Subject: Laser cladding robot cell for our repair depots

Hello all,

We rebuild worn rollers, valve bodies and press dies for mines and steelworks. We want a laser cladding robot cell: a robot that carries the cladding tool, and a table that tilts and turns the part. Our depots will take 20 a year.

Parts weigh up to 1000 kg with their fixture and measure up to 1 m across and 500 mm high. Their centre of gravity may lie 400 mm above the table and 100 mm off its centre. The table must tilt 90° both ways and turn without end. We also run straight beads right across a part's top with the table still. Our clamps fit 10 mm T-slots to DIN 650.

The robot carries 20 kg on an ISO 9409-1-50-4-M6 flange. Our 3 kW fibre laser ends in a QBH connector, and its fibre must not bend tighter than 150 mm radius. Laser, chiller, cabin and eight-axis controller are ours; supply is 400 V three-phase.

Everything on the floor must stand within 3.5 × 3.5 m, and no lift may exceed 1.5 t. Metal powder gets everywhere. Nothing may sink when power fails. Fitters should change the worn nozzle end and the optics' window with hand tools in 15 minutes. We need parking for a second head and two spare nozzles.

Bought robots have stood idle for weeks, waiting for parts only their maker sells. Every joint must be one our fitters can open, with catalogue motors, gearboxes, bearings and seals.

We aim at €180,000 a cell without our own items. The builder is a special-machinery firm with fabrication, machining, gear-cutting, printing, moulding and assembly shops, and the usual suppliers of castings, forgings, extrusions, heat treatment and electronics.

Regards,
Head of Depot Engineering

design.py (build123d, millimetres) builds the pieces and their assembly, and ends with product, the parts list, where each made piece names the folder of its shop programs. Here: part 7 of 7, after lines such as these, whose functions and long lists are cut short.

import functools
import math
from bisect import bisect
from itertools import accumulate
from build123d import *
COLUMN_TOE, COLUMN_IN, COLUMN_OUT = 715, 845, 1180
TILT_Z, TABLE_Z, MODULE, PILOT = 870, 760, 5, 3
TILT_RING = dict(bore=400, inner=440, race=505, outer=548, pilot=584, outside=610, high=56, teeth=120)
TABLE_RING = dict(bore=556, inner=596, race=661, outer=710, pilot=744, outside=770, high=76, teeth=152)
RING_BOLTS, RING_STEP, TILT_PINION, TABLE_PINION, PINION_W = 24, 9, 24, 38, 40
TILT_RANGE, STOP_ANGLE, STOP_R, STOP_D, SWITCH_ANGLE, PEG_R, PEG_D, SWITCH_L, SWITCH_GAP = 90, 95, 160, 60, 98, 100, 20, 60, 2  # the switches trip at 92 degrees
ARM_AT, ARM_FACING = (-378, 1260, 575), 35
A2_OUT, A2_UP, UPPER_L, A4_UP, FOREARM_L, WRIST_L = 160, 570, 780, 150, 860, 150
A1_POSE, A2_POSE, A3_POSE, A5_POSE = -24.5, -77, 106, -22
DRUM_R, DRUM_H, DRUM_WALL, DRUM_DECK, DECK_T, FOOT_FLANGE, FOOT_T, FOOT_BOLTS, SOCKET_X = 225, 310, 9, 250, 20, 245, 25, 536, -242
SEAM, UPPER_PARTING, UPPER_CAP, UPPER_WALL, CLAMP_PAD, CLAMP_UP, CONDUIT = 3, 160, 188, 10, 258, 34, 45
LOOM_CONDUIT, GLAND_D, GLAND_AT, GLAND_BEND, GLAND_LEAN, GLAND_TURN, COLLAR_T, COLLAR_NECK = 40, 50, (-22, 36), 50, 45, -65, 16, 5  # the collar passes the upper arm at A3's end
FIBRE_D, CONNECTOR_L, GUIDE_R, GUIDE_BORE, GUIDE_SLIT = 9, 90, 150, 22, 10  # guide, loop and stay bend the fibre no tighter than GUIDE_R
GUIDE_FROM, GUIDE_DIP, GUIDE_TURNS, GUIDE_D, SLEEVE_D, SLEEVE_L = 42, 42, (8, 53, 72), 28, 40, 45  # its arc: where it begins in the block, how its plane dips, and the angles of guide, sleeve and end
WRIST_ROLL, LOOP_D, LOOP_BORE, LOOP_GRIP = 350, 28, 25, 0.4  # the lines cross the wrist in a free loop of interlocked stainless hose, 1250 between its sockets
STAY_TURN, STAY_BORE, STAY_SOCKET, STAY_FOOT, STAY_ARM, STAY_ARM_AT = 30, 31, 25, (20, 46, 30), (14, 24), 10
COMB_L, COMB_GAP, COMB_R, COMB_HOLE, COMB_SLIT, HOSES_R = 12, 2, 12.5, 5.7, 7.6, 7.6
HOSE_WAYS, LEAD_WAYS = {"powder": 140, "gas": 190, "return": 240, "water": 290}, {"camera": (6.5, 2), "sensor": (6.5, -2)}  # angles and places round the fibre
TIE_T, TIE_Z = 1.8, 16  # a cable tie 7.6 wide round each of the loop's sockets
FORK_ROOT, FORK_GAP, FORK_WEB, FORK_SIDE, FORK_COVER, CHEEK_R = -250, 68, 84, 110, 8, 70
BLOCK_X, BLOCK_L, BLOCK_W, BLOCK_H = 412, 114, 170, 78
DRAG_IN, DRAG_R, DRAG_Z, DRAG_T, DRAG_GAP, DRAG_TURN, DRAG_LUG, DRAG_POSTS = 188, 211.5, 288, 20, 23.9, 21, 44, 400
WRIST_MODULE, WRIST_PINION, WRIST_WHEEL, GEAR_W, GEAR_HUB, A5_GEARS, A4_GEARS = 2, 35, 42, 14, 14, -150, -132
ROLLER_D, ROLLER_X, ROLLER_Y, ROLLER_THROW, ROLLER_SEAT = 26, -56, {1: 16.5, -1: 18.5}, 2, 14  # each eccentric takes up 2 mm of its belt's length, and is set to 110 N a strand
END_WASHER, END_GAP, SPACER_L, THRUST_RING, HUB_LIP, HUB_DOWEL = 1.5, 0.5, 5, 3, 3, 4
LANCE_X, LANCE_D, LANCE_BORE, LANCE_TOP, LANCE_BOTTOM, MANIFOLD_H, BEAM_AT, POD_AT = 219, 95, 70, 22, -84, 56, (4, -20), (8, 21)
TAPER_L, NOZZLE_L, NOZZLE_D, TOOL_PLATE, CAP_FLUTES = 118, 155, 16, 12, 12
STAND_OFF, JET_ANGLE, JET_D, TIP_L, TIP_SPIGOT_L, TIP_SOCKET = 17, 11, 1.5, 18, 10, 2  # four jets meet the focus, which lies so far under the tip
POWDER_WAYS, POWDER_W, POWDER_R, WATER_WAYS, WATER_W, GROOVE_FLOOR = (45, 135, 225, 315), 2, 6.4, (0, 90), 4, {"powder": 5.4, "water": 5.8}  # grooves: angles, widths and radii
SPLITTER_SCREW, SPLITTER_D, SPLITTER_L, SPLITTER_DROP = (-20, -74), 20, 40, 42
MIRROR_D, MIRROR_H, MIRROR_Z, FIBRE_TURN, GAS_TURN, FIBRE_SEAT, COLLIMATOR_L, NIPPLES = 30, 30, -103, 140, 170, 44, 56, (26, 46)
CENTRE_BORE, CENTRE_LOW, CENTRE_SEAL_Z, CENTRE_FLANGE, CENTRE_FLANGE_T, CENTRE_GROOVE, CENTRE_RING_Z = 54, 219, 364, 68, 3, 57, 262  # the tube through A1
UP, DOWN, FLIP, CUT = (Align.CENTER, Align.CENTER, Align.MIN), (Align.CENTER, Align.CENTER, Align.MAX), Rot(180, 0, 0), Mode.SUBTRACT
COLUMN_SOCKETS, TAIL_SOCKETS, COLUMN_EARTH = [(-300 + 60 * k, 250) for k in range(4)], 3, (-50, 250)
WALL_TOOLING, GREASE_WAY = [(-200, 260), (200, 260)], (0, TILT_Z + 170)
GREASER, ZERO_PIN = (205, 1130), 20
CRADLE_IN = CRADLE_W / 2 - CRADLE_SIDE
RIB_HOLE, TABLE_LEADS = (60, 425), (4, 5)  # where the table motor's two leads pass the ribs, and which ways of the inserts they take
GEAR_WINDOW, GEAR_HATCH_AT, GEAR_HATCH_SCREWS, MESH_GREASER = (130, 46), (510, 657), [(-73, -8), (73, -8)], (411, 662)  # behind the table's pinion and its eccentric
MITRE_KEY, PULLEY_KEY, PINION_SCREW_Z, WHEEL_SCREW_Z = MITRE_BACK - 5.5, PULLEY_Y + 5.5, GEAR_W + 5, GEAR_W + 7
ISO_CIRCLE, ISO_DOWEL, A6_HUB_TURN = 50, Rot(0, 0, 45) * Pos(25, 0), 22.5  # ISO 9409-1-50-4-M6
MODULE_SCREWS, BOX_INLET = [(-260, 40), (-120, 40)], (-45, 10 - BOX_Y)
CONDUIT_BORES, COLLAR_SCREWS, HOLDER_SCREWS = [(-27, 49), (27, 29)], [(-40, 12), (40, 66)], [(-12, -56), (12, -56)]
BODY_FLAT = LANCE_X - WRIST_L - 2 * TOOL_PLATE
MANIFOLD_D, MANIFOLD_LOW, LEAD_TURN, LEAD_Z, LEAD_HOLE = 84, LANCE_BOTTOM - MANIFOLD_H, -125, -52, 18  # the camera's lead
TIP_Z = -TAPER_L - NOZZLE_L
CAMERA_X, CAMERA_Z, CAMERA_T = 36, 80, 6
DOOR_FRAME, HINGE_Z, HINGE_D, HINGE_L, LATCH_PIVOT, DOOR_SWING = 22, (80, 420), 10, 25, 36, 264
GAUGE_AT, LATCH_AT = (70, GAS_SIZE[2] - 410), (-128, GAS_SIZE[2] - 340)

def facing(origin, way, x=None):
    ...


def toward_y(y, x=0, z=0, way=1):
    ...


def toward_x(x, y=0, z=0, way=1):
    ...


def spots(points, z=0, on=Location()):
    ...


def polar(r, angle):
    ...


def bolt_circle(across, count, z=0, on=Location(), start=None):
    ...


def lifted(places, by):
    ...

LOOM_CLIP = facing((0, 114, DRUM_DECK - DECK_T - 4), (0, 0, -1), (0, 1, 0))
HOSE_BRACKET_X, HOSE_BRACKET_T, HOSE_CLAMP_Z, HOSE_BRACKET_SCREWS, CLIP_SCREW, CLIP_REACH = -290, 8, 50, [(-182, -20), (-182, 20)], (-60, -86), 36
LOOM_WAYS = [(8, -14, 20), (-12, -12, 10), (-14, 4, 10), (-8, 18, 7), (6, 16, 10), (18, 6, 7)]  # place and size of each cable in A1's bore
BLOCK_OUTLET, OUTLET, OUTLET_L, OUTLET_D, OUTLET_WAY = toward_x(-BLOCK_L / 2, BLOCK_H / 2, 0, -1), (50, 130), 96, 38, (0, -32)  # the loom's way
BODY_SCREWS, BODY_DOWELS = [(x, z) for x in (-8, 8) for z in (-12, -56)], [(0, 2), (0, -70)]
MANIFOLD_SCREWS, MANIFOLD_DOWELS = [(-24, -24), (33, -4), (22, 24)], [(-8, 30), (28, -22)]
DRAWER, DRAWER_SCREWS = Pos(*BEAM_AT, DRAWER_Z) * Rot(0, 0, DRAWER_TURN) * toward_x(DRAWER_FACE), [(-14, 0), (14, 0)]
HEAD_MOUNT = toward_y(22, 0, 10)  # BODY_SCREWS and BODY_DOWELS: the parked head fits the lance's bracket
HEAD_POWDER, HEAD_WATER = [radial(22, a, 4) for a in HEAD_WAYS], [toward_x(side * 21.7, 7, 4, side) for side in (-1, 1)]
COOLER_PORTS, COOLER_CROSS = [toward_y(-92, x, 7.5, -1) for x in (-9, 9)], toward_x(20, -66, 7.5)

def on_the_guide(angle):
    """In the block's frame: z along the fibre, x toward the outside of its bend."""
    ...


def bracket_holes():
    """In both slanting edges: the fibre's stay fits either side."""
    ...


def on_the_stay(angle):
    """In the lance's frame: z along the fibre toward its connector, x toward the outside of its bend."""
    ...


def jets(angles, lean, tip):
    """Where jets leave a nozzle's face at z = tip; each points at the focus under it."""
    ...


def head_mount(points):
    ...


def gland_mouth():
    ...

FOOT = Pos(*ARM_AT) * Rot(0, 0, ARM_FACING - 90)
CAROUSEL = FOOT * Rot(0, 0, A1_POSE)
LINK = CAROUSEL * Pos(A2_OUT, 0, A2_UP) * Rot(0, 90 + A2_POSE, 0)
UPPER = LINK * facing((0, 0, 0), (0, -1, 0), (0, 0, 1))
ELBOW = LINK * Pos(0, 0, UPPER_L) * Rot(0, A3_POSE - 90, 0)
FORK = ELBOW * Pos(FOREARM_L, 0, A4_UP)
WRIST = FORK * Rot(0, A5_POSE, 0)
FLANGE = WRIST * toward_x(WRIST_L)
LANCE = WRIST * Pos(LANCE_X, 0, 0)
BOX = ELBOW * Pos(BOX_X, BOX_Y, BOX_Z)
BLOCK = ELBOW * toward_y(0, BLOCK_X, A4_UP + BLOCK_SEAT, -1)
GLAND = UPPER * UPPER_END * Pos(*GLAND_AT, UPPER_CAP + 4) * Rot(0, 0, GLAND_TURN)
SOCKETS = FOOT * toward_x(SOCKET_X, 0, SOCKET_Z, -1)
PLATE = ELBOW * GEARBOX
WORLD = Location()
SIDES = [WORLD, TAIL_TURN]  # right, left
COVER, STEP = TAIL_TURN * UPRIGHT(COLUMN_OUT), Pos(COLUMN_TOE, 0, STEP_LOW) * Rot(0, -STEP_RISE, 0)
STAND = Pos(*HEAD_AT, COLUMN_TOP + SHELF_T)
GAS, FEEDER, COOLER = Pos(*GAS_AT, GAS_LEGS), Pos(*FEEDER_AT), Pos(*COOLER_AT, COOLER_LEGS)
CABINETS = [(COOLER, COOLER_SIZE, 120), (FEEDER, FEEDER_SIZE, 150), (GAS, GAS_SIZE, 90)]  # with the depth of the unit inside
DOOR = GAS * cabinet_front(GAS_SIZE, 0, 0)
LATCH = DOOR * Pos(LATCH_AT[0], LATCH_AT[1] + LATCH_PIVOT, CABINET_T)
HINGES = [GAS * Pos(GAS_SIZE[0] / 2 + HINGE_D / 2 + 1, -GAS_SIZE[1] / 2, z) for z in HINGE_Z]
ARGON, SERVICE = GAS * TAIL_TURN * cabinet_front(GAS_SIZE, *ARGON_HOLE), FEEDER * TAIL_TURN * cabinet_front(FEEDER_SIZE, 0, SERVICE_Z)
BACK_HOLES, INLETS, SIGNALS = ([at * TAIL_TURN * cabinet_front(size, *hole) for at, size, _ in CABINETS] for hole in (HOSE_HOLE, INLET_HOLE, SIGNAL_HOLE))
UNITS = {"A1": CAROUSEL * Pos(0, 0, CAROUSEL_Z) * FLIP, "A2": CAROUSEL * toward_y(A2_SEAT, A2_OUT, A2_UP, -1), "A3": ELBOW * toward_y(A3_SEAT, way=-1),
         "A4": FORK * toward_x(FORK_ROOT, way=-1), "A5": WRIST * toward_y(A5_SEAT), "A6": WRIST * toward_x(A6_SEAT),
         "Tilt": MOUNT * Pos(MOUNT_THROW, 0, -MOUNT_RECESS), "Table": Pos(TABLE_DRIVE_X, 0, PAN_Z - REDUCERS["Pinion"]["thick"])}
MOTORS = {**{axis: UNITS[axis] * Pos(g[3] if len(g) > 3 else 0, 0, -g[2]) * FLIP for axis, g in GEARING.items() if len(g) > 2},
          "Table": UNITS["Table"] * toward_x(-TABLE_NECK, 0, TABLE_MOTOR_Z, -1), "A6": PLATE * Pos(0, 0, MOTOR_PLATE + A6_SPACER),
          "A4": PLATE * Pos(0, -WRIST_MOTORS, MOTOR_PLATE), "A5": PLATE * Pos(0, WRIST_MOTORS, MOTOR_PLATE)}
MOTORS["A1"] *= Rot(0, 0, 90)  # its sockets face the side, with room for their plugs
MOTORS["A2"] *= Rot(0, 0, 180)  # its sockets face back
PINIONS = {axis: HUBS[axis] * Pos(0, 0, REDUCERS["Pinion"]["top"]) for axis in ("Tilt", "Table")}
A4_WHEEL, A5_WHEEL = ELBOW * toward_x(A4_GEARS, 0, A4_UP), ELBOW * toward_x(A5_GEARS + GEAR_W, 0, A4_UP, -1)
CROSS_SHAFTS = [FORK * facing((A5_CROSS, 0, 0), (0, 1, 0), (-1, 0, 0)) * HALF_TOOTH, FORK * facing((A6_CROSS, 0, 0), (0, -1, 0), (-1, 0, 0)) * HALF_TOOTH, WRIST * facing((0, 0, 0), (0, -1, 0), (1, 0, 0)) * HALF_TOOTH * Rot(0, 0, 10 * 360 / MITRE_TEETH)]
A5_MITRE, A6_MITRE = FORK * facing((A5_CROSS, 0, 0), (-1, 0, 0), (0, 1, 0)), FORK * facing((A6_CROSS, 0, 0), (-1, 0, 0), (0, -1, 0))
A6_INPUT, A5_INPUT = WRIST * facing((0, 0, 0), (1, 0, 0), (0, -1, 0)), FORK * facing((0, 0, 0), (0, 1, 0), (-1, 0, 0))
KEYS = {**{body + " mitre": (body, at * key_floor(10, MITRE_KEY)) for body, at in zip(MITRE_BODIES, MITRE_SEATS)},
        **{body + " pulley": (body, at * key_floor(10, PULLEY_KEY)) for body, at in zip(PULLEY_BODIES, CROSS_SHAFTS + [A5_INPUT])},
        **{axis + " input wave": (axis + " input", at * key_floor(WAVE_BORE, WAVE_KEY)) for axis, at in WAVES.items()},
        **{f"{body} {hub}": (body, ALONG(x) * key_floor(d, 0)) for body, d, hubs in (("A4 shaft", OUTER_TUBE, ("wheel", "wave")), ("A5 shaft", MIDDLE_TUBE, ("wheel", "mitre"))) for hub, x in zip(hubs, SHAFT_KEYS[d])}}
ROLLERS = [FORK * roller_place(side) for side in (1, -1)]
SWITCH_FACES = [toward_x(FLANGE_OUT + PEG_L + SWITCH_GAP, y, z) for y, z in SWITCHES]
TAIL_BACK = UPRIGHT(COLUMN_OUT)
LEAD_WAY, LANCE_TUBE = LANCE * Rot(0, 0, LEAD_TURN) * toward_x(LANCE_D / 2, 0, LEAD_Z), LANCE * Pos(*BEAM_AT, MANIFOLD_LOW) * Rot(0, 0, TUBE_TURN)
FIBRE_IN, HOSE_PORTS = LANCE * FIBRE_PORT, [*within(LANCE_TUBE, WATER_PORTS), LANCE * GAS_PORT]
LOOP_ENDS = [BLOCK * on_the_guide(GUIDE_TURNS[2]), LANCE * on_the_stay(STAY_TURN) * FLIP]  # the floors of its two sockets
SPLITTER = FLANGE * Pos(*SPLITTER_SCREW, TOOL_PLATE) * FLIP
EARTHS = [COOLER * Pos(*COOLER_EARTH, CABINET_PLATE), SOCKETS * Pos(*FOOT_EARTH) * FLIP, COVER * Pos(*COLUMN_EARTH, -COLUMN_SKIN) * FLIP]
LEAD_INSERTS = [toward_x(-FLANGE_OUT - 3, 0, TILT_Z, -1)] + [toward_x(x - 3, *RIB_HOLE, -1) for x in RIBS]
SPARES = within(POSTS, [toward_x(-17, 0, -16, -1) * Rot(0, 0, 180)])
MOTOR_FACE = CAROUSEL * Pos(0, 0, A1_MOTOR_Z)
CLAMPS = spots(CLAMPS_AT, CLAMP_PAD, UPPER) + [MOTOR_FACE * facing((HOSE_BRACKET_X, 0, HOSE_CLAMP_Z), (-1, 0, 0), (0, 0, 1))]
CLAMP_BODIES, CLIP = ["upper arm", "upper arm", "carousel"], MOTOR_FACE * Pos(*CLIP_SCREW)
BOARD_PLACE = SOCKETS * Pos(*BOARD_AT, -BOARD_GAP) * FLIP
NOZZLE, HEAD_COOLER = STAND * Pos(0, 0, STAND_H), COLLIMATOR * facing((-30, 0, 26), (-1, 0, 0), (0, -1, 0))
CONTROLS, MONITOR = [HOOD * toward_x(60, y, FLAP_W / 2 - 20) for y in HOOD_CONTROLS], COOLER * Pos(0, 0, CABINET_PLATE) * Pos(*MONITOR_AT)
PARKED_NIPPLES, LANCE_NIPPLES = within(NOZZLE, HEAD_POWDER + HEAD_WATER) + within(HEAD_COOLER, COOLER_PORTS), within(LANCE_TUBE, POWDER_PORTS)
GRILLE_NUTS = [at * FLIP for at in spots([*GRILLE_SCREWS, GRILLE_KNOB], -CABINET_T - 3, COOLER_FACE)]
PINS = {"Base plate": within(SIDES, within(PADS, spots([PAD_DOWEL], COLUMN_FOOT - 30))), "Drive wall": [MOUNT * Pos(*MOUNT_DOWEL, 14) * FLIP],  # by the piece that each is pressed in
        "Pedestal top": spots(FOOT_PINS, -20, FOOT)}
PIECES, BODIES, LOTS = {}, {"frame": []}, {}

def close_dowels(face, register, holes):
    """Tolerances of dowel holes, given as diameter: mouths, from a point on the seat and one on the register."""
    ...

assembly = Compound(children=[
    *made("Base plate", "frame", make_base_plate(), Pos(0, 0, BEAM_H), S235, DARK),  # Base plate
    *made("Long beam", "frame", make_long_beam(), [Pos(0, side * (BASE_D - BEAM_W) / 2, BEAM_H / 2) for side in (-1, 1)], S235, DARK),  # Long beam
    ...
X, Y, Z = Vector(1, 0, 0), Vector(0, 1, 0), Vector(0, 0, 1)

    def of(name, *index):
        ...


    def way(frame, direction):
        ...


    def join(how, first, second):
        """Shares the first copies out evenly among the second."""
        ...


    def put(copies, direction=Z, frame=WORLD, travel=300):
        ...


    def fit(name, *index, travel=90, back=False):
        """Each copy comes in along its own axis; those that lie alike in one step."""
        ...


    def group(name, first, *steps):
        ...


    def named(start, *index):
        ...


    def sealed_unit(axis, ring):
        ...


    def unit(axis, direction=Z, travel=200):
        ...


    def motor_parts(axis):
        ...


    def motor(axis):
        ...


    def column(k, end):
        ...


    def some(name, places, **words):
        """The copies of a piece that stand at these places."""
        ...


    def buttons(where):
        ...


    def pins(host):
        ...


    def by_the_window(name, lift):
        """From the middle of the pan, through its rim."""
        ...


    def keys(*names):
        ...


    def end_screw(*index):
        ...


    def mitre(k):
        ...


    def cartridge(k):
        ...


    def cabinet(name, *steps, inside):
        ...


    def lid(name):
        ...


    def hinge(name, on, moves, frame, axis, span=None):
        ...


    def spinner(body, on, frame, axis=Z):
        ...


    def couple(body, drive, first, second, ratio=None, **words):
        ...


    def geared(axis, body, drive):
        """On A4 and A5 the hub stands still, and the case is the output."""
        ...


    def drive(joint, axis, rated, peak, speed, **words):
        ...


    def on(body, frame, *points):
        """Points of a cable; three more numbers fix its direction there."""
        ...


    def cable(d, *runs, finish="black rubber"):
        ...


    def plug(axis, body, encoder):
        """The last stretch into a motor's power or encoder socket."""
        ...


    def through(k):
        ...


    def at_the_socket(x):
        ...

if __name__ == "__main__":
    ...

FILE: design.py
    def up_the_bore(k):
        """From the clip under the foot's deck the loom hangs into the pedestal, and rises along A1's axis: 1.5 m to twist in, 125 degrees a metre at most."""
        x, y, _ = LOOM_WAYS[k]
        return (on("frame", FOOT * LOOM_CLIP, *[(CLIP_REACH + 0.7 * y, run, 26 + 0.7 * x, 0, 1, 0) for run in (-12, 12)])
                + on("frame", FOOT, (119 - x / 2, 126 + y, 128), (138 - x, 58 + y, -22), *[(80 + a, y, b - 280, b, 0, -a) for a, b in (polar(80 - x, -45 * n) for n in range(5))], (x, y, CENTRE_LOW, 0, 0, 1))
                + on("carousel", MOTOR_FACE, (x, y, -22, 0, 0, 1), (x, y, 5, 0, 0, 1)))

    def up_the_foot(k):
        return at_the_socket(-12) + on("frame", FOOT, (-160, 10 + LOOM_WAYS[k][1] / 2, 159), (-74, 131 + LOOM_WAYS[k][1], 189)) + up_the_bore(k)

    def from_the_board(k):
        return on("frame", BOARD_PLACE, (LOOM_WAYS[k][1] * 2, 18, 10, 0, 0, 1)) + on("frame", FOOT, (-125, 85 + LOOM_WAYS[k][1], 175)) + up_the_bore(k)

    def across_the_tilt(k):
        """A lead of the table's motor hangs free from its socket to the insert on the tilt axis, with 0.9 m to twist in; beyond, the ribs' inserts hold it."""
        x, y, _ = LOOM_WAYS[TABLE_LEADS[k]]
        axis, *ribs = (on("cradle", at, *[(x, y, z, 0, 0, -1) for z in (5, -depth)]) for at, depth in zip(LEAD_INSERTS, (25, 17, 17)))
        return (on("frame", WORLD, (-1085, 285 - 55 * k, 340), (-1060, 220 - 30 * k, 600), (-990, 70 + x, TILT_Z - 40 - y)) + axis
                + on("cradle", WORLD, (-700, x, 770), (-665, 20 + x, 600), (-560, 40 + x, 505)) + ribs[0] + ribs[1])

    def round_the_loop(out=0, up=0):
        """From the holder's socket to the stay's. Nothing holds the loop between them, so it gives its whole length to A4, A5 and A6."""
        return (on("forearm", LOOP_ENDS[0], *[(out, up, z, 0, 0, 1) for z in (0, SLEEVE_L)])
                + [q for at in WRIST_LOOP for q in on("fork", FORK * facing(at[:3], at[3:], (0, 1, 0)), (out, up, 0, 0, 0, 1))]
                + on("flange", LOOP_ENDS[1] * FLIP, *[(out, up, z, 0, 0, 1) for z in (-STAY_SOCKET, 0)]))

    def to_the_tool(place, in_comb, conduit=1):
        """Out of a conduit, round the guide's arc, through the loop, and round the stay's arc into its comb."""
        (out, up), comb = place, LANCE * on_the_stay(0)
        start = (on("forearm", BLOCK * on_the_guide(0), (out, up, -23, 0, 0, 1)) if conduit
                 else on("forearm", BLOCK, (*CONDUIT_BORES[0], BLOCK_W / 2 - 20, 0, 0, -1)) + on("forearm", BLOCK * on_the_guide(10), (30, up, 0)))
        return (start + [q for a in range(0 if conduit else 24, GUIDE_TURNS[2], 12) for q in on("forearm", BLOCK * on_the_guide(a), (out, up, 0, 0, 0, 1))] + round_the_loop(out, up)
                + on("flange", LANCE * on_the_stay(STAY_TURN / 2), tuple((Vector(*place) + Vector(*in_comb)) / 2)) + on("flange", comb, *[(*in_comb, z, 0, 0, 1) for z in (0, COMB_L + COMB_GAP)]))

    def tool_hose(name):
        return to_the_tool(polar(HOSES_R, HOSE_WAYS[name]), polar(COMB_R, HOSE_WAYS[name]))

    def tool_lead(name):
        return to_the_tool(LEAD_WAYS[name], (COMB_R, LEAD_WAYS[name][1]), 0)

    def to_the_jet(k):
        """Four hoses of one length, from the splitter."""
        return (on("flange", bolt_circle(12, 4, SPLITTER_L + 8, SPLITTER * toward_y(SPLITTER_DROP, 0, SPLITTER_D / 2 + 1))[k], (0, 0, 0, 0, 0, 1))
                + on("flange", LANCE, *JET_BOWS[k]) + on("flange", LANCE_NIPPLES[k], (0, 0, 12, 0, 0, -1)))

    def into(at, tip, *before):
        """The last stretch into a fitting on the lance."""
        return on("flange", LANCE, *before) + on("flange", at, (0, 0, tip, 0, 0, -1))

    def to_the_unit(k):
        return 0, 0, (CABINETS[k][2] - CABINETS[k][1][1]) / 2 - 5, 0, 0, 1

    def out_of_the_back(start, k):
        return on("frame", start, to_the_unit(k), (0, 0, 30, 0, 0, 1)) + on("frame", WORLD, *[(start.position.X, start.position.Y + 75, 200, 0, 0, -1)] * (start.position.Z > 400))

    def over_the_floor(start, k):
        """From the unit in a cabinet to a loose loop on the floor behind the pedestal, which gives A1 1.2 m, and up into the dress conduit."""
        x, loop = start.position.X, Pos(ARM_AT[0], ARM_AT[1] + 790, 8)
        return (out_of_the_back(start, k) + on("frame", WORLD, (x + (160 if x < 0 else -160), start.position.Y + 130, 8))
                + on("frame", loop, *[(*polar(230 + 18 * k, a), 0) for a in ((130, 60, -10, -70) if x < 0 else (20, 90, 160, 230))], (-60 + 16 * k, -420, 200, 0, -0.2, 1))
                + on("carousel", CLAMPS[2], *[(run, FLOOR_LINES[k][1], CLAMP_UP + FLOOR_LINES[k][2], 1, 0, 0) for run in (-200, -26)]))

    SHOULDER_BOW = [(-312, -18, 539), (-282, -69, 595), (-244, -139, 613), (-211, -216, 586), (-160, -319, 456), (-88, -341, 393), (8, -335, 374), (92, -318, 407), (142, -303, 482)]
    ELBOW_BOW = [(665, -10, 275), (745, -50, 295), (815, -120, 340), (870, -265, 380), (900, -410, 320)]  # 900 from clamp to collar, where A3 draws 840 at most
    HUB_BOW = [(-8, -186, 386, 0.34, -0.78, -0.53), (46, -255, 359, 0.77, -0.64, -0.02), (126, -292, 382, 0.86, -0.13, 0.49), (187, -286, 449, 0.4, 0.25, 0.88),
               (203, -237, 524, -0.07, 0.76, 0.65), (174, -160, 562, -0.54, 0.83, 0.13)]  # the loom's conduit bows at a radius of 120, and ends free in the upper arm's hub, which turns round it
    A1_LEADS = [[(0, 40, 452), (-13, 145, 457), (-72, 159, 472)], [(-10, 50, 437), (-21, 139, 500), (-79, 148, 549)]]
    A2_LEADS = [[(7, 33, 428), (-11, 120, 466), (-1, 185, 545)], [(18, 29, 426), (10, 150, 439), (-5, 255, 540)]]
    LOOM_BOW = [(85, -330, 105), (215, -290, 195), (350, -215, 260)]
    WRIST_LOOP = [(-321, 184, -262, -0.43, 0.13, -0.89), (-356, 207, -433, 0.24, 0.13, -0.96), (-286, 220, -525, 0.86, 0.09, -0.49), (-171, 226, -539, 0.96, 0, 0.27),
                  (-80, 221, -467, 0.48, -0.09, 0.87), (-64, 206, -351, -0.13, -0.15, 0.98), (-77, 183, -224, 0.1, -0.21, 0.97)]  # as it hangs by its weight, behind the lance
    JET_BOWS = [[(-72, -13, -195), (-99, -16, -195), (-104, -28, -167), (-53, -43, -147)], [(-46, -30, -197), (-14, -44, -206), (23, -63, -194), (38, -65, -163)],
                [(-52, -14, -195), (-18, 0, -204), (16, 12, -198), (40, 16, -167)], [(-78, -12, -189), (-91, 12, -205), (-78, 42, -186), (-37, 25, -154)]]
    FLOOR_LINES = [(16, -9, 0), (10, 4, -10), (12, 9, 3)]  # water, powder and gas: size, and place in the conduit's mouth
    LOOM_START = on("carousel", CLIP, (CLIP_REACH + 6, 40, 30, -0.3, -1, 0))
    INTO_BLOCK = [on("forearm", BLOCK, (x, y, BLOCK_W / 2 + COLLAR_T + 6, 0, 0, -1), (x, y, BLOCK_W / 2 - 20, 0, 0, -1)) for x, y in CONDUIT_BORES]
    BLOCK_BACK = INTO_BLOCK[0][1:] + on("forearm", BLOCK * BLOCK_OUTLET * Pos(*OUTLET_WAY), (0, 0, 8, 0, 0, 1))
    MOUTHS = [list(at.position) for at in [LANCE_NIPPLES[0] * Pos(0, 0, 9), *lifted(HOSE_PORTS, 15)]]

    FROM_COLUMN = [on("frame", COVER, (*at, -12, 0, 0, -1)) for at in COLUMN_SOCKETS]
    INTO_TAIL = [on("frame", TAIL_BACK, (*at, -40, 0, 0, 1), (*at, -12, 0, 0, 1)) for at in COLUMN_SOCKETS]
    COLLIMATOR_PORTS = [FIBRE_IN * toward_y(-26, 0, z, -1) for z in NIPPLES]
    EARTH, HOSE = "#9ab52a plastic", "#d8d8d8 plastic"

    product = {
        "name": "Laser cladding robot cell", "yearly": 20, "pieces": PIECES, "bodies": BODIES,
        "joins": [
            # MIG seams
            *join("weld", "Cross beam", of("Long beam", 0)), *join("weld", "Cross beam", of("Long beam", 1)), *join("weld", "Long beam", "Base plate"),
            *join("weld", of("Beam cap", 0, 3), of("Long beam", 0)), *join("weld", of("Beam cap", 1, 2), of("Long beam", 1)), *join("weld", "Base pad", of("Long beam", 0)), *join("weld", "Floor tab", of("Cross beam", 5)),
            *join("weld", of("Anchor bracket", *range(14)), "Long beam"), *join("weld", of("Anchor bracket", 14, 15, 16), of("Cross beam", 2)),
            *[j for part in ("Column pad", "Toe plate", "Column face", "Column face mirrored") for j in join("weld", part, "Column sole")],
            *[j for k, end in enumerate(("Tail", "Drive")) for part in ("Column sole", "Column top", "Column face", "Column face mirrored") for wall in (" wall", " back") for j in join("weld", end + wall, of(part, k))],
            *[j for face in ("Column face", "Column face mirrored") for j in join("weld", of("Step plate") + of("Drive step plate"), face)], *join("weld", "Column handle", of("Column face mirrored", 0) + of("Column face", 1)),
            *join("weld", "Side cover end", "Side cover"), *join("weld", "Side cover frame", "Side cover"), *join("weld", "Guard band", "Ring guard"),
            *[j for side in ("Cradle side", "Cradle back") for part in ("Cradle flange", "Cheek wall", "Cheek top", "Cradle rib", "Pan floor") for j in join("weld", part, side)],
            *join("weld", of("Stop pin") + of("Switch peg"), of("Cradle flange", 0)),
            *join("weld", "Pan rim", "Pan floor"), *join("weld", "Sump", "Pan floor"), *join("weld", "Pedestal tube", "Pedestal sole"), *join("weld", "Pedestal tube", "Pedestal top"),
            # TIG seams on sheet
            *[j for part in ("Box wall", "Box wall right", "Box front") for j in join("weld", of(part)[:1], "Box floor")],
            *[j for name in ("Gas", "Feeder", "Cooler") for half in (" front", " back") for part in (" floor", " frame") for j in join("weld", name + half, name + part)],
            *[j for part in ("Feeder hood", "Feeder hood side", "Feeder bar", "Feeder ledge") for j in join("weld", part, "Feeder front")],
            *join("weld", "Cooler leg", "Cooler floor"),
            *join("weld", "Gas leg", "Gas floor"), *join("weld", "Gas leg", "Gas sole"), *join("weld", "Hinge pin", "Gas front"), *join("weld", "Hinge leaf", "Gas door"),
            # Silver-brazed in a vacuum furnace
            *join("braze", "Nozzle jacket", "Lance tube"), *join("braze", "Beam tube", "Nozzle jacket"), *join("braze", "Nozzle core", "Beam tube"),
            # A push fit on the motor's key, which carries the torque
            *[j for axis in ("A1", "A2", "A3", "Tilt", "Table") for j in join("press", axis + " motor rotor", axis + " reducer input")],
            # Keys in their P9 seats, dowels, bearing seats and bushes; the wave generators slide on their keys
            *[[copy, next(c for c in BODIES[body] if c.split("-")[0] in (body, "Cross shaft")), "press"] for copy, (body, _) in zip(of("Key"), KEYS.values())],
            *join("press", "Plate dowel", ["Elbow-1", "Tool plate-1", "Lance body-1"]),
            *join("press", of("Small dowel", 2, 3, 4), ["Fork-1", *of("Lance manifold") * 2]),  # those of A4 and A6 slide into their hubs, and are shut in
            *join("press", "Large dowel", [host + "-1" for host, places in PINS.items() for _ in places]),
            *join("press", "Swivel stop pin", "Carousel"), *join("press", "Arm stop pin", ["Carousel-1", "Elbow-1"]), *join("press", "Foot stop pin", "Foot"),
            *join("press", "Centre seal", "Carousel"), *join("press", "A4 shaft seal", "Elbow"), *join("press", "Cross shaft seal", of("Cartridge") + of("A5 cartridge")),
            *join("press", "A4 shaft bearing outer", "Elbow"), *join("press", "A4 shaft bearing inner", "A4 shaft"), *join("press", "A5 shaft bearing outer", "Fork"), *join("press", "A5 shaft bearing inner", "A5 shaft"),
            *join("press", "Outer shaft bush", "A4 shaft"), *join("press", "A6 shaft bearing outer", of("A5 shaft") * 2 + of("Fork")), *join("press", "A6 shaft bearing inner", "A6 shaft"),
            *join("press", "Cross shaft bearing outer", of("Cartridge") + of("A5 cartridge")), *join("press", "Cross shaft bearing inner", of("Cross shaft") + of("A5 input")),
            *join("press", "Wrist bearing outer", "Wrist housing"), *join("press", "Wrist bearing inner", of("Cartridge", 2)), *join("press", "A6 input bearing outer", "Wrist housing"), *join("press", "A6 input bearing inner", "A6 input"),
            *join("press", "Head collimator", "Head tube"), *join("press", "Flange dowel", "Tool flange"), *join("press", "Hatch nut", "Feeder back"),
            # Squeezed rubber
            *join("press", "Disc ring", "Table"), *join("press", "Disc ring", "Centre disc"), *join("press", "Block grommet", "Conduit block"), *join("press", "Lance grommet", "Lance body"), *join("press", "Loom insert", of("Carousel") + of("Cradle flange", 1) + of("Cradle rib")),
            *join("press", of("Blanking plug", 0, 1), "Conduit block"), *join("press", of("Blanking plug", 2), "Side cover"),
            *join("press", "Axis buffer", of("Swivel stop pin") + of("Arm stop pin")), *join("press", "Centre tube ring", "Centre tube"), *join("press", "Cartridge ring", of("Cartridge") + of("A5 cartridge")),
            # Retaining compound, and the seal's own adhesive
            *join("glue", "Outer middle bush", "A4 shaft"), *join("glue", "Inner middle bush", "A5 shaft"), *join("glue", "Guard seal", of("Guard band", 1)),
            # The coupling's slit hubs, and mounting clips of panel parts
            *join("clamp", "Coupling", "A6 shaft"), *join("clamp", "Coupling", "A6 motor rotor"),
            *join("clamp", "Gauge bezel", "Gas door"), *join("clamp", "Latch housing", "Gas door"), *join("clamp", "Argon inlet", "Gas back"), *join("clamp", "Mains inlet", "Cooler back"), *join("clamp", "Cabinet inlet", ["Feeder back-1", "Gas back-1"]),
            *join("clamp", "Signal socket", ["Cooler back-1", "Feeder back-1", "Gas back-1"]), *join("clamp", "Feeder button", "Feeder hood")],
        # Every screw is set with medium thread locker; the gearbox's motor plate, the motors' flanges and the fork's covers lie on liquid gasket.
        # The wrist's gears run in semi-fluid grease, which fills a third of their rooms, and all slewing rings in grease; the table's ring takes it through the bore under the centre disc.
        # The cycloidal reducers' rooms are filled with grease through their ports; the table's mesh takes it from the block behind the cradle.
        # Each axis has its whole range, but not in every pose, nor with the process lines on: by zones of its own the controller keeps the arm off the positioner and off its conduits
        # The loop lies once round the wrist at either end of A4 or A6. With the lance on, the safety board holds their sum within WRIST_ROLL too, and a zone narrows the roll where A5 is bent far
        "joints": [
            hinge("tilt", "frame", "cradle", Pos(0, 0, TILT_Z), X, [-TILT_RANGE, TILT_RANGE]), hinge("table", "cradle", "table", Pos(0, 0, TABLE_Z), Z),
            hinge("A1", "frame", "carousel", UNITS["A1"], -Z, [-185 - A1_POSE, 185 - A1_POSE]),
            {**hinge("A2", "carousel", "upper arm", LINK, Y, [-185 - A2_POSE, 65 - A2_POSE]), "after": {"A1": -105 - A1_POSE, "A3": -45 - A3_POSE, "A5": -A5_POSE, "A6": -90}},  # once the arm has turned away from the table and holds the lance clear of the floor
            hinge("A3", "upper arm", "forearm", ELBOW, Y, [-138 - A3_POSE, 175 - A3_POSE]), hinge("A4", "forearm", "fork", UNITS["A4"], -Z, [-WRIST_ROLL, WRIST_ROLL]),
            hinge("A5", "fork", "wrist", FORK, Y, [-130 - A5_POSE, 130 - A5_POSE]), hinge("A6", "wrist", "flange", FLANGE, Z, [-WRIST_ROLL, WRIST_ROLL]),
            {**hinge("A1 drag", "frame", "drag ring", FOOT * Pos(0, 0, DRAG_Z), Z, [-DRAG_TURN, DRAG_TURN]), "lifts_off": True},
            spinner("tilt pinion", "frame", PINIONS["Tilt"]), spinner("tilt rotor", "frame", MOTORS["Tilt"], -Z), spinner("table pinion", "cradle", PINIONS["Table"]), spinner("table rotor", "cradle", MOTORS["Table"]),
            spinner("A1 rotor", "carousel", MOTORS["A1"]), spinner("A2 rotor", "carousel", MOTORS["A2"]), spinner("A3 rotor", "forearm", MOTORS["A3"]),
            spinner("A4 shaft", "forearm", A4_WHEEL), spinner("A4 rotor", "forearm", MOTORS["A4"], -Z),
            spinner("A5 input", "fork", A5_INPUT), spinner("A5 cross", "fork", CROSS_SHAFTS[0]), spinner("A5 shaft", "fork", A5_MITRE), spinner("A5 rotor", "forearm", MOTORS["A5"]),
            *[spinner(body, "fork", at * Pos(ROLLER_THROW, 0, PULLEY_KEY - FORK_WEB)) for body, at in zip(("A5 roller", "A6 roller"), ROLLERS)],
            # The idler runs in the fork, on A5's axis, so A6's motor turns with A5 as well as with A4; here its angle counts from the wrist, whose mitre gear it drives
            spinner("A6 input", "wrist", A6_INPUT), spinner("A6 idler", "wrist", CROSS_SHAFTS[2]), spinner("A6 cross", "fork", CROSS_SHAFTS[1]), spinner("A6 shaft", "fork", A6_MITRE),
            {**hinge("gas door", "frame", "gas door", HINGES[0], Z, [0, DOOR_SWING]), "after": {"gas latch": 90}, "holds_by": "hand", "lifts_off": True},
            {**hinge("gas latch", "gas door", "gas latch", LATCH, -Z, [0, 90]), "holds_by": ["Latch housing-1", "Latch handle-1"]}],
        "couples": [
            couple("tilt pinion", "tilt", "Tilt pinion-1", "Drive ring outer race-1", -TILT_RING["teeth"] / TILT_PINION), geared("Tilt", "tilt rotor", "tilt pinion turn"),
            couple("table pinion", "table", "Table pinion-1", "Table ring outer race-1", -TABLE_RING["teeth"] / TABLE_PINION), geared("Table", "table rotor", "table pinion turn"),
            geared("A1", "A1 rotor", "A1"), geared("A2", "A2 rotor", "A2"), geared("A3", "A3 rotor", "A3"),
            geared("A4", "A4 shaft", "A4"), couple("A4 rotor", "A4 shaft turn", "Wrist pinion-1", "A4 wheel-1", -WRIST_WHEEL / WRIST_PINION),
            geared("A5", "A5 input", "A5"), couple("A5 cross", "A5 input turn", "Pulley-1", "Pulley-4", belt="A5 belt-1"),
            couple("A5 shaft", "A5 cross turn", "Large bore mitre gear-1", "Mitre gear-1", -1), couple("A5 rotor", "A5 shaft turn", "Wrist pinion-2", "A5 wheel-1", -WRIST_WHEEL / WRIST_PINION),
            geared("A6", "A6 input", "A6"), couple("A6 idler", "A6 input turn", "Mitre gear-3", "Mitre gear-5", -1), couple("A6 cross", "A6 idler turn", "Pulley-2", "Pulley-3", belt="A6 belt-1"),
            couple("A6 shaft", "A6 cross turn", "Mitre gear-4", "Mitre gear-2", -1)],
        "followers": [{"joint": "A1 drag", "between": ["Drag ring-1", "Axis buffer-1"], "pushed": True}],
        "drives": [drive("A1", "A1", 1000, 2500, 200), drive("A2", "A2", 1500, 3700, 175), drive("A3", "A3", 600, 1500, 190), drive("A4", "A4", 65, 200, 430),
                   drive("A5", "A5", 50, 125, 430, **{"with": "A4"}), drive("A6", "A6", 33, 73, 630, **{"with": "A4"}), drive("tilt", "Tilt", 3000, 7500, 30), drive("table", "Table", 1000, 2500, 56)],
        "tools": [{"on": "Tool flange-1", "at": list(FLANGE.position), "payload_kg": 20}, {"on": "Table-1", "at": [100, 0, TILT_Z + 300], "payload_kg": 1000}],
        # Supply, from a controller in its own cabinet (3 x 400 V, 32 A; its two-channel stop removes torque, drops the brakes and shuts off the laser):
        #   560 V DC link, eight fused servo channels: A1 8 A, A2 10 A, A3 5 A, A4 and A5 2.5 A, A6 1.5 A through the foot socket; table 6 A and tilt 12 A each through a power socket of its own size; peaks three times that.
        #   Each power cable has an earth core to its motor's frame; the foot, the drive column and the cooler have an earth screw each.
        #   24 V 10 A: eight brakes of 0.4 to 1 A, a pair in each motor's power cable; valve terminal, both cameras, the height sensor and both tilt switches.
        #   24 V 1 A through the foot socket to the encoder board, which makes 5 V for the six arm encoders and sends their pairs back; the positioner's encoders end at the encoder sockets,
        #   its switches at the first sensor socket, and the parked head's camera runs in at the third and out at the second.
        #   Each cabinet has its own fused inlet, and the mains plug fits only the cooler's: cooler 230 V 0.6 A, feeder 24 V 2 A, gas valve 24 V 0.3 A.
        #   Each has a signal socket for the controller too. The flow switch in the cooler's return lies in both channels of the laser's interlock, with the fibre connector's contacts: under 2 L/min, over 35 C or unplugged, the beam is off.
        #   The feeder takes start and a 0 to 10 V set point, and gives back its disc's speed and its powder sensor; its two lit buttons, run and purge, hang on it. The gas unit takes two set points, and gives back both flows and its pressure switch, which stop the beam too.
        # Argon runs from the gas cabinet to the feeder, where it picks up the powder, and by the valve terminal to the optics, where it keeps the window clean and shields the pool.
        # Water runs out and back in hoses 8 x 6 as far as reducing unions in the conduit block, and on to the lance in 6 x 4
        # The laser source, its chiller and the light-tight cabin with its door switches belong to the site; the fibre joins the dress conduit at its foot.
        # Hoses and leads that share a way are drawn as one bundle (water out and back, powder, gas and fibre in the conduits; the loom in the arm)
        "cables": [
            cable(CONDUIT, through(2), on("carousel", CAROUSEL, *SHOULDER_BOW), through(0), through(1), on("upper arm", UPPER, *ELBOW_BOW), INTO_BLOCK[1]),
            cable(LOOM_CONDUIT, LOOM_START, on("carousel", CLIP, (CLIP_REACH, -14, 26, 0, -1, 0)), on("carousel", CAROUSEL, *HUB_BOW)),
            cable(LOOM_CONDUIT, on("upper arm", GLAND * gland_mouth(), (0, 0, 0, 0, 0, 1), (0, 0, 30, 0, 0, 1)), on("forearm", ELBOW, *LOOM_BOW), INTO_BLOCK[0]),
            cable(20, up_the_foot(0), LOOM_START),
            cable(10, from_the_board(1), LOOM_START),
            *[cable(d, at_the_socket(x), on("frame", BOARD_PLACE, (*to, 45, 0, 0, -1), (*to, 12, 0, 0, -1))) for d, x, to in ((5, 28, (36, 0)), (8, 10, (-20, -14)))],
            cable(4, at_the_socket(-32), on("frame", EARTHS[1], (0, 0, 24, 0, 0, -1), (0, 0, 6, 0, 0, -1)), finish=EARTH),
            cable(24, on("carousel", CAROUSEL, HUB_BOW[-1]), on("upper arm", UPPER, (75, 35, 110), (200, 50, 170), (450, 30, 175), (690, 30, 150), (UPPER_L + GLAND_AT[0], GLAND_AT[1], UPPER_CAP - 8, 0, 0, 1)), on("upper arm", GLAND * gland_mouth(), (0, 0, 0, 0, 0, 1))),
            cable(10, up_the_foot(2), on("carousel", CAROUSEL, *A1_LEADS[0]), plug("A1", "carousel", False)),
            cable(7, from_the_board(3), on("carousel", CAROUSEL, *A1_LEADS[1]), plug("A1", "carousel", True)),
            *[cable(d, start, on("carousel", CAROUSEL, *A2_LEADS[e]), plug("A2", "carousel", e)) for e, d, start in ((0, 10, up_the_foot(4)), (1, 7, from_the_board(5)))],
            *[cable(8 - 2 * e, BLOCK_BACK, on("forearm", ELBOW, (285, 5, 256), (225, 95, 215), (170, 135, 130)), plug("A3", "forearm", e)) for e in (0, 1)],
            *[cable(7 - e, BLOCK_BACK, on("forearm", ELBOW, (285, 5, 256), (220, 70, 235), (120, 100, 225), (-130, 100, 230 - 25 * k)), plug(axis, "forearm", e)) for k, axis in enumerate(("A4", "A6", "A5")) for e in (0, 1)],
            cable(22, BLOCK_BACK, on("forearm", BOX, (*BOX_INLET, 2, 0, 0, 1), (-90, -20, 50), (-160, 0, 45, 0, 1, 0))),
            cable(LOOP_D, round_the_loop(), finish="steel"),  # fibre, four hoses and two leads run in this hose, whose coils lock at a radius of GUIDE_R
            *[cable(TIE_T, on(body, at, *[(*polar((SLEEVE_D + TIE_T) / 2, a), TIE_Z, *polar(1, a + 90), 0) for a in range(0, 361, 30)]), finish="black plastic")
              for body, at in zip(("forearm", "flange"), LOOP_ENDS)],  # the sockets' ties, by their thickness
            cable(FIBRE_D, to_the_tool((0, 0), (0, 0)), finish="#bdbdbd plastic"),
            cable(6, tool_hose("powder"), on("flange", LANCE, (-76, 34, -70), (-68, -7, -79)), on("flange", SPLITTER * toward_y(SPLITTER_DROP, 0, SPLITTER_D / 2 + 1), (0, 0, -10, 0, 0, 1)), finish=HOSE),
            *[cable(4, to_the_jet(k), finish=HOSE) for k in range(4)],
            cable(6, tool_hose("water"), into(COLLIMATOR_PORTS[0], 0, (-102, 81, -141), (-61, 37, -154)), finish=HOSE),
            cable(6, on("flange", COLLIMATOR_PORTS[1], (0, 0, 0, 0, 0, 1)), on("flange", LANCE, (-64, 28, -151), (-54, -4, -161)), on("flange", HOSE_PORTS[0], (0, 0, 18, 0, 0, -1)), finish=HOSE),
            cable(6, tool_hose("return"), into(HOSE_PORTS[1], 18, (-124, 38, -139), (-80, -56, -150), (-32, -88, -158)), finish=HOSE),
            cable(6, tool_hose("gas"), into(HOSE_PORTS[2], 18, (-128, 47, -112), (-93, 22, -123)), finish=HOSE),
            cable(4, tool_lead("camera"), on("flange", LANCE, (-100, 78, -89), (-85, 50, -79), (-66, -44, -82), (-48, -55, -60)), on("flange", LEAD_WAY, (0, 0, 6, 0, 0, -1), (0, 0, -10, 0, 0, -1)),
                  on("flange", LANCE, (BEAM_AT[0] - 13, BEAM_AT[1] - 5, LEAD_Z))),
            cable(4, tool_lead("sensor"), on("flange", LANCE, (-35, 31, -174), (POD_AT[0] - 19, POD_AT[1], -176, 1, 0, 0))),
            *[cable(d, over_the_floor(BACK_HOLES[k], k)) for k, (d, _, _) in enumerate(FLOOR_LINES)],
            *[cable(7, on("frame", at, to_the_unit(k), (0, 0, -18, 0, 0, 1))) for k, at in [*enumerate(INLETS), (2, ARGON)]],
            *[cable(6, on("frame", SIGNALS[k], to_the_unit(k), (0, 0, -18, 0, 0, 1))) for k in (1, 2)],
            cable(6, on("frame", MONITOR, (0, 18, 50, 0, 1, 0), (-30, 75, 10)), on("frame", SIGNALS[0], (0, 0, -45, 0, 0, 1), (0, 0, -18, 0, 0, 1))),
            cable(8, on("frame", BACK_HOLES[0], (0, 4, -4, 0, 0, -1), (10, 60, -60), (22, 150, -110)), on("frame", MONITOR, (0, 0, 72, 0, 0, -1)), finish=HOSE),
            *[cable(4, on("frame", at, (0, 0, -18, 0, 0, -1), (0, 0, -85, 0, 0, -1)), on("frame", FEEDER, (-80 - d, -90, 700), (-75, -d, 280), (-55, -d, 230, 1, 0, 0))) for d, at in zip((9, 14), CONTROLS)],
            cable(3, on("frame", INLETS[0], (0, -6, -18, 0, 0, -1), (0, -50, -45)), on("frame", EARTHS[0], (0, 0, 5, 0, 0, -1)), finish=EARTH),
            cable(6, out_of_the_back(BACK_HOLES[2] * Pos(0, 9), 2), on("frame", WORLD, (420, 1420, 4), (-200, 1850, 4), (-900, 2230, 4)),
                  on("frame", BACK_HOLES[1], (0, 8.5, 40, 0, 0, -1), (0, 8.5, to_the_unit(1)[2], 0, 0, -1)), finish=HOSE),
            cable(4, on("frame", GAS, (55, 0, 150, 1, 0, 0), (110, 70, 190), (140, 10, 300), (130, -50, 190)), on("gas door", DOOR, (*GAUGE_AT, -60, 0, 0, 1), (*GAUGE_AT, -28, 0, 0, 1)), finish=HOSE),
            cable(5, on("frame", STAND, (45 + CAMERA_X, 16, CAMERA_Z + 24, 0, 1, 0), (45 + CAMERA_X, 60, 40, 0, 0, -1)), on("frame", WORLD, (1080, 325, 800), (1130, 420, 300), (1200, 400, 260), (1212, 0, 230)),
                  on("frame", TAIL_BACK, (COLUMN_SOCKETS[2][0] + 30, 245, 48), (*COLUMN_SOCKETS[2], 30, 0, 0, -1))),
            cable(5, on("frame", TAIL_BACK, (*COLUMN_SOCKETS[2], -12, 0, 0, -1), (*COLUMN_SOCKETS[2], -40, 0, 0, -1)), INTO_TAIL[1]),
            cable(4, FROM_COLUMN[2], on("frame", EARTHS[2], (0, 0, 45, 0, 0, -1), (0, 0, 6, 0, 0, -1)), finish=EARTH),
            *[cable(12 - 4 * e, FROM_COLUMN[2 + e], on("frame", WORLD, *([(-1100, 190, 360)], [(-1130, 140, 300), (-1140, 145, 440), (-1185, 140, 500)])[e]), plug("Tilt", "frame", e)[e:]) for e in (0, 1)],
            *[cable(10 - 3 * e, FROM_COLUMN[e], across_the_tilt(e), on("cradle", WORLD, (236 - 62 * e, 80 + 3 * e, 373 + 7 * e, 1, 0.15, -0.05)), plug("Table", "cradle", e)) for e in (0, 1)],
            *[cable(5, on("frame", at, (0, 0, SWITCH_L, 0, 0, 1)), on("frame", WORLD, (960, at.position.Y, 780), (1050, -260, 330)), INTO_TAIL[0]) for at in SWITCH_FACES],
            *[cable(5, on("frame", WORLD, (side * (COLUMN_IN + 14), -GREASER[0], GREASER[1], side, 0, 0), (side * 905, -110, 1090), (side * 885, *GREASE_WAY, -side, 0, 0), (side * 840, *GREASE_WAY, -side, 0, 0),
                          (side * 822, 0, TILT_Z + TILT_RING["bore"] / 2, 0, 0, 1)), finish=HOSE) for side in (1, -1)],
            cable(5, on("cradle", WORLD, (MESH_GREASER[0], CRADLE_IN - 2, MESH_GREASER[1], 0, -1, 0), (388, 58, MESH_GREASER[1])), finish="copper"),
            *[cable(d, on("frame", at, (0, y, z, 0, -1, 0), (x, -30, z), (x, -out, z, 0, -1, 0))) for at in SPARES for d, x, y, z, out in ((16, 8, -24, 50, 105), (13, -12, -24, 72, 80))],
            cable(8, on("frame", HEAD_COOLER * COOLER_PORTS[0], (0, 0, 12, 0, 0, 1)), on("frame", NOZZLE, (-52, 9, 16, -0.2, 0, -1)), on("frame", NOZZLE * HEAD_WATER[0], (0, 0, 12, 0, 0, -1)))],  # a moulded elbow hose, as a plain one would kink
        "order": [
            {"put": of("Long beam")}, *put("Cross beam"), *fit("Beam cap"), *put("Base plate"), *fit("Base pad"), *put("Floor tab", X), *put("Anchor bracket"), *fit("Levelling stud", travel=120), *fit("Levelling nut", travel=120), *fit("Column shim"),
            *column(1, "Drive"), *put("@Drive column"), *fit("Column screw", 4, 5, 6, 7),
            *group("table drive", named("Table reducer"), motor("Table")),
            *group("cradle", of("Pan floor"), put("Cradle rib", -Z), put("Cheek wall"), fit("Cradle side"), fit("Cradle back"), put("Cheek top"), fit("Cradle flange"), fit("Stop pin"), fit("Switch peg"), *[put([half]) for half in of("Pan rim")], put("Sump", -Z), fit("Drain plug"), some("Loom insert", LEAD_INSERTS, travel=30),
                   by_the_window("Table bush", 30), buttons("bush"), put("@table drive", -Z), fit("Table case screw", travel=300), by_the_window("Table pinion", 6.5), fit("Table pinion screw"), put(named("Table ring inner") + named("Table ring outer")), fit("Table ring screw"),
                   put("Belly", -Z), fit("Belly screw"), fit("Beam cover", travel=400), fit("Beam cover screw"), fit("Gear hatch"), buttons("gear hatch"), fit("Grease block", 2), fit("Zero block"), fit("Zero block screw")),
            *put("@cradle", X), *fit("Cradle screw", *range(len(LOTS["Cradle screw"]) // 2, len(LOTS["Cradle screw"]))),
            *column(0, "Tail"), *put("@Tail column", X), *fit("Column screw", 0, 1, 2, 3), *fit("Cradle screw", *range(len(LOTS["Cradle screw"]) // 2)), *pins("Base plate"),
            *group("tilt drive", of("Tilt mount"), sealed_unit("Tilt", "Small case ring-2"), fit("Tilt case screw"), motor("Tilt"), fit("Tilt pinion"), fit("Tilt pinion screw")), *put("@tilt drive", -X, travel=450), *fit("Mount washer"), *fit("Tilt mount screw", travel=400), *pins("Drive wall"),

            *fit("Tilt switch"), *fit("Switch nut", travel=30), *[s for kind in ("Column", "Tilt", "Encoder", "Sensor") for s in fit(kind + " socket")], *group("side cover", of("Side cover"), put("Side cover frame", X), fit("Side cover end")), *put("@side cover", -X), *fit("Side cover screw", travel=300),
            *fit("Hatch cover"), *fit("Hatch screw"), *[s for k in (0, 1) for s in put(of("Cheek lid", k), -X, SIDES[k])], *fit("Cheek lid screw", travel=40), *put("Table", travel=500), *fit("Table screw"),
            *group("centre disc", of("Centre disc"), put("Disc ring", -Z, travel=30)), *put("@centre disc"),
            *group("pedestal", of("Pedestal sole"), put("Pedestal tube"), put("Pedestal top"), pins("Pedestal top")), *put("@pedestal"),
            *group("centre tube", of("Centre tube"), put("Centre tube ring", travel=120)),
            *group("carousel", of("Carousel"), fit("Centre seal"), sealed_unit("A1", "A1 case ring-1"), fit("A1 case screw"), put("@centre tube", -Z, travel=160), [{"put": of("Loom insert", 0), "path": [[0, 0, 25], way(CAROUSEL, -300 * X)]}], fit("Conduit clip", 0), buttons("clip"), fit("Hose bracket"), motor("A1"),
                   sealed_unit("A2", "A2 case ring-1"), fit("A2 case screw"), motor("A2"), fit("Swivel stop pin"), fit("Arm stop pin", 0), fit("Axis buffer", 0, 1)),
            *group("socket plate", of("Socket plate"), fit("Foot socket"), fit("Foot socket screw"), fit("Earth screw", 0), fit("Board spacer"), fit("Encoder board"), fit("Board screw")),
            *group("foot", of("Foot"), fit("Foot stop pin"), fit("Conduit clip", 1), buttons("loom clip"), put("Drag ring"), put("@carousel"), fit("A1 hub screw", travel=300), put("@socket plate", Z, SOCKETS), fit("Socket plate screw")), *put("@foot"),
            *[{"put": [copy], "path": [[0, 0, 70], list(1.5 * (at.position - FOOT.position - Z * FOOT_T))]} for copy, at in LOTS["Foot screw"]],
            *fit("Upper arm"), *fit("A2 hub washer", travel=260), *fit("A2 hub screw", travel=260), *fit("Conduit clamp"), *fit("Clamp cap"), *fit("Clamp limiter"), *fit("Clamp screw"),
            *group("elbow", of("Elbow"), sealed_unit("A3", "Small case ring-1"), fit("A3 case screw"), motor("A3"), fit("Arm stop pin", 1), fit("Axis buffer", 2), fit("Gallery plug"), put("A4 shaft seal", -X, ELBOW, 120), fit("A3 breather"), fit("Forearm"), fit("Forearm screw", travel=45)), *put("@elbow", Y, ELBOW),
            *fit("A3 hub washer", travel=150), *fit("A3 hub screw", travel=150), *group("cap", of("Upper arm cap"), fit("Conduit gland"), fit("Gland nut")), *put("@cap", Z, UPPER, 90), *fit("Cap screw"),
            *group("A6 input", of("A6 input"), put(named("A6 input bearing", 0), X, WRIST, 70), fit("A6 bearing spacer", back=True), put(named("A6 input bearing", 1), -X, WRIST, 50), fit("A6 circlip"), mitre(4), end_screw(3), keys("A6 input wave")),
            *group("wrist", of("Wrist housing"), put("@A6 input", X, WRIST, 150), fit("A6 thrust ring"), unit("A6"), fit("A6 case screw"), unit("A5"), fit("A5 case screw"), put(named("Wrist bearing"), -Y, WRIST, 40),
                   fit("Small dowel", 1, travel=20), put("Tool flange", Z, FLANGE, 60), fit("A6 hub screw")),
            *group("A6 shaft", of("A6 shaft"), put(named("A6 shaft bearing", 1), X, FORK, 110), fit("A6 mitre spacer"), mitre(3), put(named("A6 shaft bearing", 2), X, FORK, 20)),
            *group("inner shafts", of("A5 shaft"), fit("Inner middle bush", travel=330), fit("A5 circlip", 0, back=True), put(named("A5 shaft bearing"), X, FORK, 100), fit("A5 circlip", 1), fit("A5 mitre spacer", back=True),
                   keys("A5 shaft mitre"), fit("Large bore mitre gear", back=True), fit("Mitre set screw", 5), put("@A6 shaft", X, FORK, 950), put(named("A6 shaft bearing", 0), -X, FORK, 40)),
            *group("A5 cartridge", of("A5 cartridge"), fit("Cross shaft seal", 3, travel=30), fit("Cartridge ring", 3, back=True, travel=30)),
            *group("A5 input", of("A5 input"), put(named("Cross shaft bearing", 6), Y, FORK, 60), fit("Hub spacer", 7), fit("Hub spacer", 8), put("@A5 cartridge", Y, FORK, 90), put(named("Cross shaft bearing", 7), Y, FORK, 40), fit("Hub spacer", 6),
                   keys("A5 input wave", "A5 input pulley")),
            *group("fork", of("Fork"), put("@inner shafts", -X, FORK), put("A5 thrust ring", -X, FORK, 900), unit("A4", travel=900), fit("A4 case screw"), fit("Small dowel", 0, travel=20), put("Wrist adapter", -X, FORK, 900), fit("A4 hub screw"), cartridge(0), cartridge(1),
                   put("@wrist", X, FORK), cartridge(2), fit("Small dowel", 2), put("@A5 input", Y, FORK, 120), fit("A5 hub screw"), fit("A5 belt"), fit("A6 belt"), fit("Pulley", 2, 3, back=True), end_screw(6, 7),
                   *[put(named("Belt", k), Z, at, 40) for k, at in enumerate(ROLLERS)], fit("Eccentric screw"), fit("A5 cover"), fit("A6 cover"), fit("Fork cover screw")),
            *put("@fork", X, FORK, 850), *fit("Adapter screw"),
            *group("A4 shaft", of("A4 shaft"), fit("Outer middle bush", travel=420), fit("Outer shaft bush", back=True), fit("A4 circlip", 1, back=True), put(named("A4 shaft bearing"), -X, ELBOW, 60), keys("A4 shaft wheel", "A4 shaft wave")),
            *put("@A4 shaft", -X, ELBOW, 850), *fit("Bearing retainer"), *fit("End screw", 8, 9, 10), *fit("A4 wheel", back=True), *fit("A4 circlip", 0),
            *keys("A5 shaft wheel"), *fit("A5 wheel"), *fit("Wheel set screw", travel=14), *fit("Coupling spacer"), *fit("Plate dowel", 0, 1),
            *group("wrist motors", of("Motor plate"), put(motor_parts("A4"), Z, PLATE), put(motor_parts("A5"), Z, PLATE), fit("Wrist motor screw", travel=40), put("Wrist pinion", -Z, PLATE), fit("Pinion set screw", travel=14)),
            *put("@wrist motors", Z, PLATE), *fit("Motor plate screw"), *fit("Motor spacer"),
            *group("A6 motor", motor_parts("A6"), fit("Coupling", back=True)), *put("@A6 motor", Z, PLATE), *fit("A6 motor screw"), *fit("Spacer plug"),
            *group("box", of("Box floor"), fit("Box wall"), fit("Box wall right"), fit("Box front"), buttons("box"), fit("Nut M6", 0, travel=20), fit("Box grommet", travel=130), fit("Box spacer", travel=130), fit("Valve terminal", travel=130), fit("Valve terminal screw", travel=130)),
            *fit("Box post"), *put("@box", Z, BOX), *fit("Box screw", travel=170), *fit("Box lid"), *fit("Box lid screw"),
            *group("conduit block", of("Conduit block"), fit("Block grommet", travel=20), put("Hose holder", -Y, BLOCK, 90), fit("Holder limiter", 0, 1), fit("Holder screw")), *put("@conduit block", Y, BLOCK), *fit("Block screw"), *fit("Blanking plug", travel=20), *fit("Conduit collar", travel=30), *fit("Collar screw", travel=40),
            *group("nozzle", of("Lance tube"), fit("Nozzle jacket", back=True, travel=120), fit("Beam tube", back=True, travel=260), fit("Nozzle core", back=True), fit("Lance nozzle", back=True), fit("Tip set screw", travel=15),
                   fit("Powder liner", travel=280), fit("Powder ring"), fit("Tube set screw", 1, travel=20), some("Head fitting", LANCE_NIPPLES, travel=20)),
            *group("drawer", of("Window drawer"), fit("Protective window", travel=20), fit("Window ring", travel=20)),
            *group("manifold", of("Lance manifold"), fit("Lance optics"), fit("Lance collimator"), fit("Lance plug"), fit("Small dowel", 3, 4)),
            *group("lance", of("Lance body"), fit("Melt pool camera", travel=120), fit("Lance cap"), fit("Cap set screw"), fit("Lance grommet"), put("@manifold", -Z, LANCE), fit("Manifold screw"), put("@nozzle", -Z, LANCE, 40), fit("Tube set screw", 0), fit("Lance fitting", travel=25),
                   fit("Height sensor"), fit("Plate dowel", 4, 5, back=True), fit("Lance bracket", back=True), fit("Lance body screw"), fit("Powder splitter"), fit("Splitter screw")),
            *fit("Flange dowel"), *fit("Tool plate"), *fit("Tool plate screw"), *fit("Plate dowel", 2, 3), *put("@lance", Z, FLANGE), *fit("Lance bracket screw"), *fit("Fibre connector", 1, travel=30),
            *put("Fibre stay", Z, FLANGE * bracket_holes()[2], 40), *fit("Holder limiter", 2, 3, travel=45), *fit("Stay screw", travel=45), *put("@drawer", Z, LANCE * DRAWER, 50), *fit("Drawer screw", travel=20),
            *[s for k in (0, 1) for s in group(f"dock arm {k + 1}", of("Dock arm", k), fit("Dock post", k, back=True), fit("Dock post screw", 2 * k, 2 * k + 1), fit("Spare nozzle", k), fit("Post set screw", k),
                                               fit("Jet fitting", *range(3 * k, 3 * k + 3))) + put(f"@dock arm {k + 1}")],
            *buttons("column tops"), *fit("Nozzle magazine"), *fit("Magazine screw"), *fit("Dock"), *fit("Dock screw"), *fit("Head shelf"), *fit("Shelf screw"), *fit("Head stand"), *fit("Stand screw"),
            *put("Camera bracket", X), *fit("Camera bracket screw"), *fit("Head camera"), *fit("Camera nut", travel=20),
            *group("head", of("Head nozzle"), fit("Head tube"), fit("Head set screw", 0), fit("Head collimator"), fit("Head optics"), fit("Head knob"), fit("Fibre connector", 0), fit("Head cooler"), fit("Head cooler screw"),
                   fit("Head set screw", 1, travel=20), some("Head fitting", PARKED_NIPPLES, travel=14)), *put("@head"), *fit("Stand set screw", travel=25),
            *cabinet("Gas", put("Gas leg", -Z), put("Gas sole", -Z), put("Hinge pin", X), inside="Gas regulator"), *fit("Argon inlet", travel=40),
            *group("gas door", of("Gas door"), put("Hinge leaf", X), put(named("Gauge"), -Y), put(named("Latch"), -Y)), {"put": ["@gas door"], "path": [[0, 0, 17], [0, -300, 0]]},
            *[{"put": of(name), "path": [[0, 32, 0], [55, 0, 0], [0, 0, 500]]} for name in ("Door tongue", "Tongue screw")], *lid("Gas"),
            *cabinet("Feeder", put("Feeder hood", -Y), put("Feeder hood side", -Y), put("Feeder bar", -Y), put("Feeder ledge", -Y), inside="Powder feeder"), *fit("Hatch nut", travel=20),
            *lid("Feeder"), *fit("Feeder hatch"), *fit("Feeder hatch screw"),
            *cabinet("Cooler", put("Cooler leg", -Z), put("Cooler grille", Y), put("Cooler shroud", Y), buttons("grille"), fit("Cooler knob"), some("Nut M6", GRILLE_NUTS), inside="Water cooler"), *fit("Cooler earth screw"), *fit("Flow switch"), *lid("Cooler"),
            *fit("Cabinet grommet", travel=20), *fit("Mains inlet", travel=40), *fit("Cabinet inlet", travel=40), *fit("Signal socket", travel=40), *fit("Feeder button", travel=30)],
        "show": [{"move": {"A1": 6.1, "A2": -1.2, "A3": 37.5, "A5": -43.3}, "seconds": 1.1}, {"move": {"table": 540, "A1": 9.1, "A2": -10.8, "A3": 49, "A5": -45.2}, "seconds": 2, "steady": True},
                 {"move": {"A1": 0, "A2": -8, "A3": 4, "A5": 0}, "seconds": 0.7}, {"move": {"A4": 20, "A5": 25, "A6": -25, "tilt": -45}, "seconds": 0.9},
                 {"move": {"table": 720, "A4": -20, "A6": 25, "tilt": 45}, "seconds": 1.3}, {"move": {"A2": 0, "A3": 0, "A4": 0, "A5": 0, "A6": 0, "tilt": 0}, "seconds": 0.9}],
        # Two pairs of dowel holes are reamed through both pieces, screwed together; tools and their parts are interchangeable, and have close positions instead
        "tolerances": {
            "together": [["Elbow", "Motor plate"], ["Tool plate", "Lance bracket"]],
            "Tool flange": close_dowels((0, 19, 0), (0, 15.75, -3), {6: [ISO_DOWEL]}),
            "Tool plate": close_dowels((0, 19, 0), (0, 15.74, -3), {6: lifted([ISO_DOWEL], TOOL_PLATE)}),
            "Lance bracket": close_dowels((20, 0, TOOL_PLATE), (*BODY_DOWELS[0], TOOL_PLATE - 3), {5: spots(BODY_DOWELS, TOOL_PLATE)}),
            "Lance body": close_dowels((-BODY_FLAT, 0, -30), (3 - BODY_FLAT, *BODY_DOWELS[0]),
                                       {5: [toward_x(-BODY_FLAT, y, z, -1) for y, z in BODY_DOWELS], HUB_DOWEL: [at * FLIP for at in spots(MANIFOLD_DOWELS, LANCE_BOTTOM)]}),
            "Lance manifold": close_dowels((10, 25, LANCE_BOTTOM), (*MANIFOLD_DOWELS[0], LANCE_BOTTOM - 3), {HUB_DOWEL: spots(MANIFOLD_DOWELS, LANCE_BOTTOM)}),
            "Head collimator": close_dowels((HEAD_MOUNT * Pos(15, 0)).position, lifted(head_mount(BODY_DOWELS), -3)[0].position, {5: head_mount(BODY_DOWELS)})},
        "carries": [{"on": ["Table-1"], "newtons": 9810}],
        # The base is levelled on its studs and grouted down; pedestal, gas cabinet and feeder are bolted down through their holes by the site's anchors, which are not drawn; the cooler only stands on its legs
        "stands": False, "mounted": ["Long beam-1", "Long beam-2", "Pedestal sole-1", "Gas sole-1", "Feeder floor-1", *of("Cooler leg")],
        "spec": {"grams": 3000000, "volts": 400, "mates": [["Tool flange-1", "PCD 50"]],
                 "flows": [{"of": "argon", "bar": 0.5, "in": MOUTHS[0], "out": list((LANCE_TUBE * jets(POWDER_WAYS, JET_ANGLE, TIP_Z)[0] * Pos(0, 0, -2)).position), "bore": 1.2},
                           {"of": "argon", "bar": 0.5, "in": MOUTHS[3], "out": list((LANCE_TUBE * Pos(0, 0, TIP_Z + 2)).position), "bore": 2.5},
                           {"of": "water", "bar": 5, "in": MOUTHS[1], "out": MOUTHS[2], "bore": 1.2}]}}
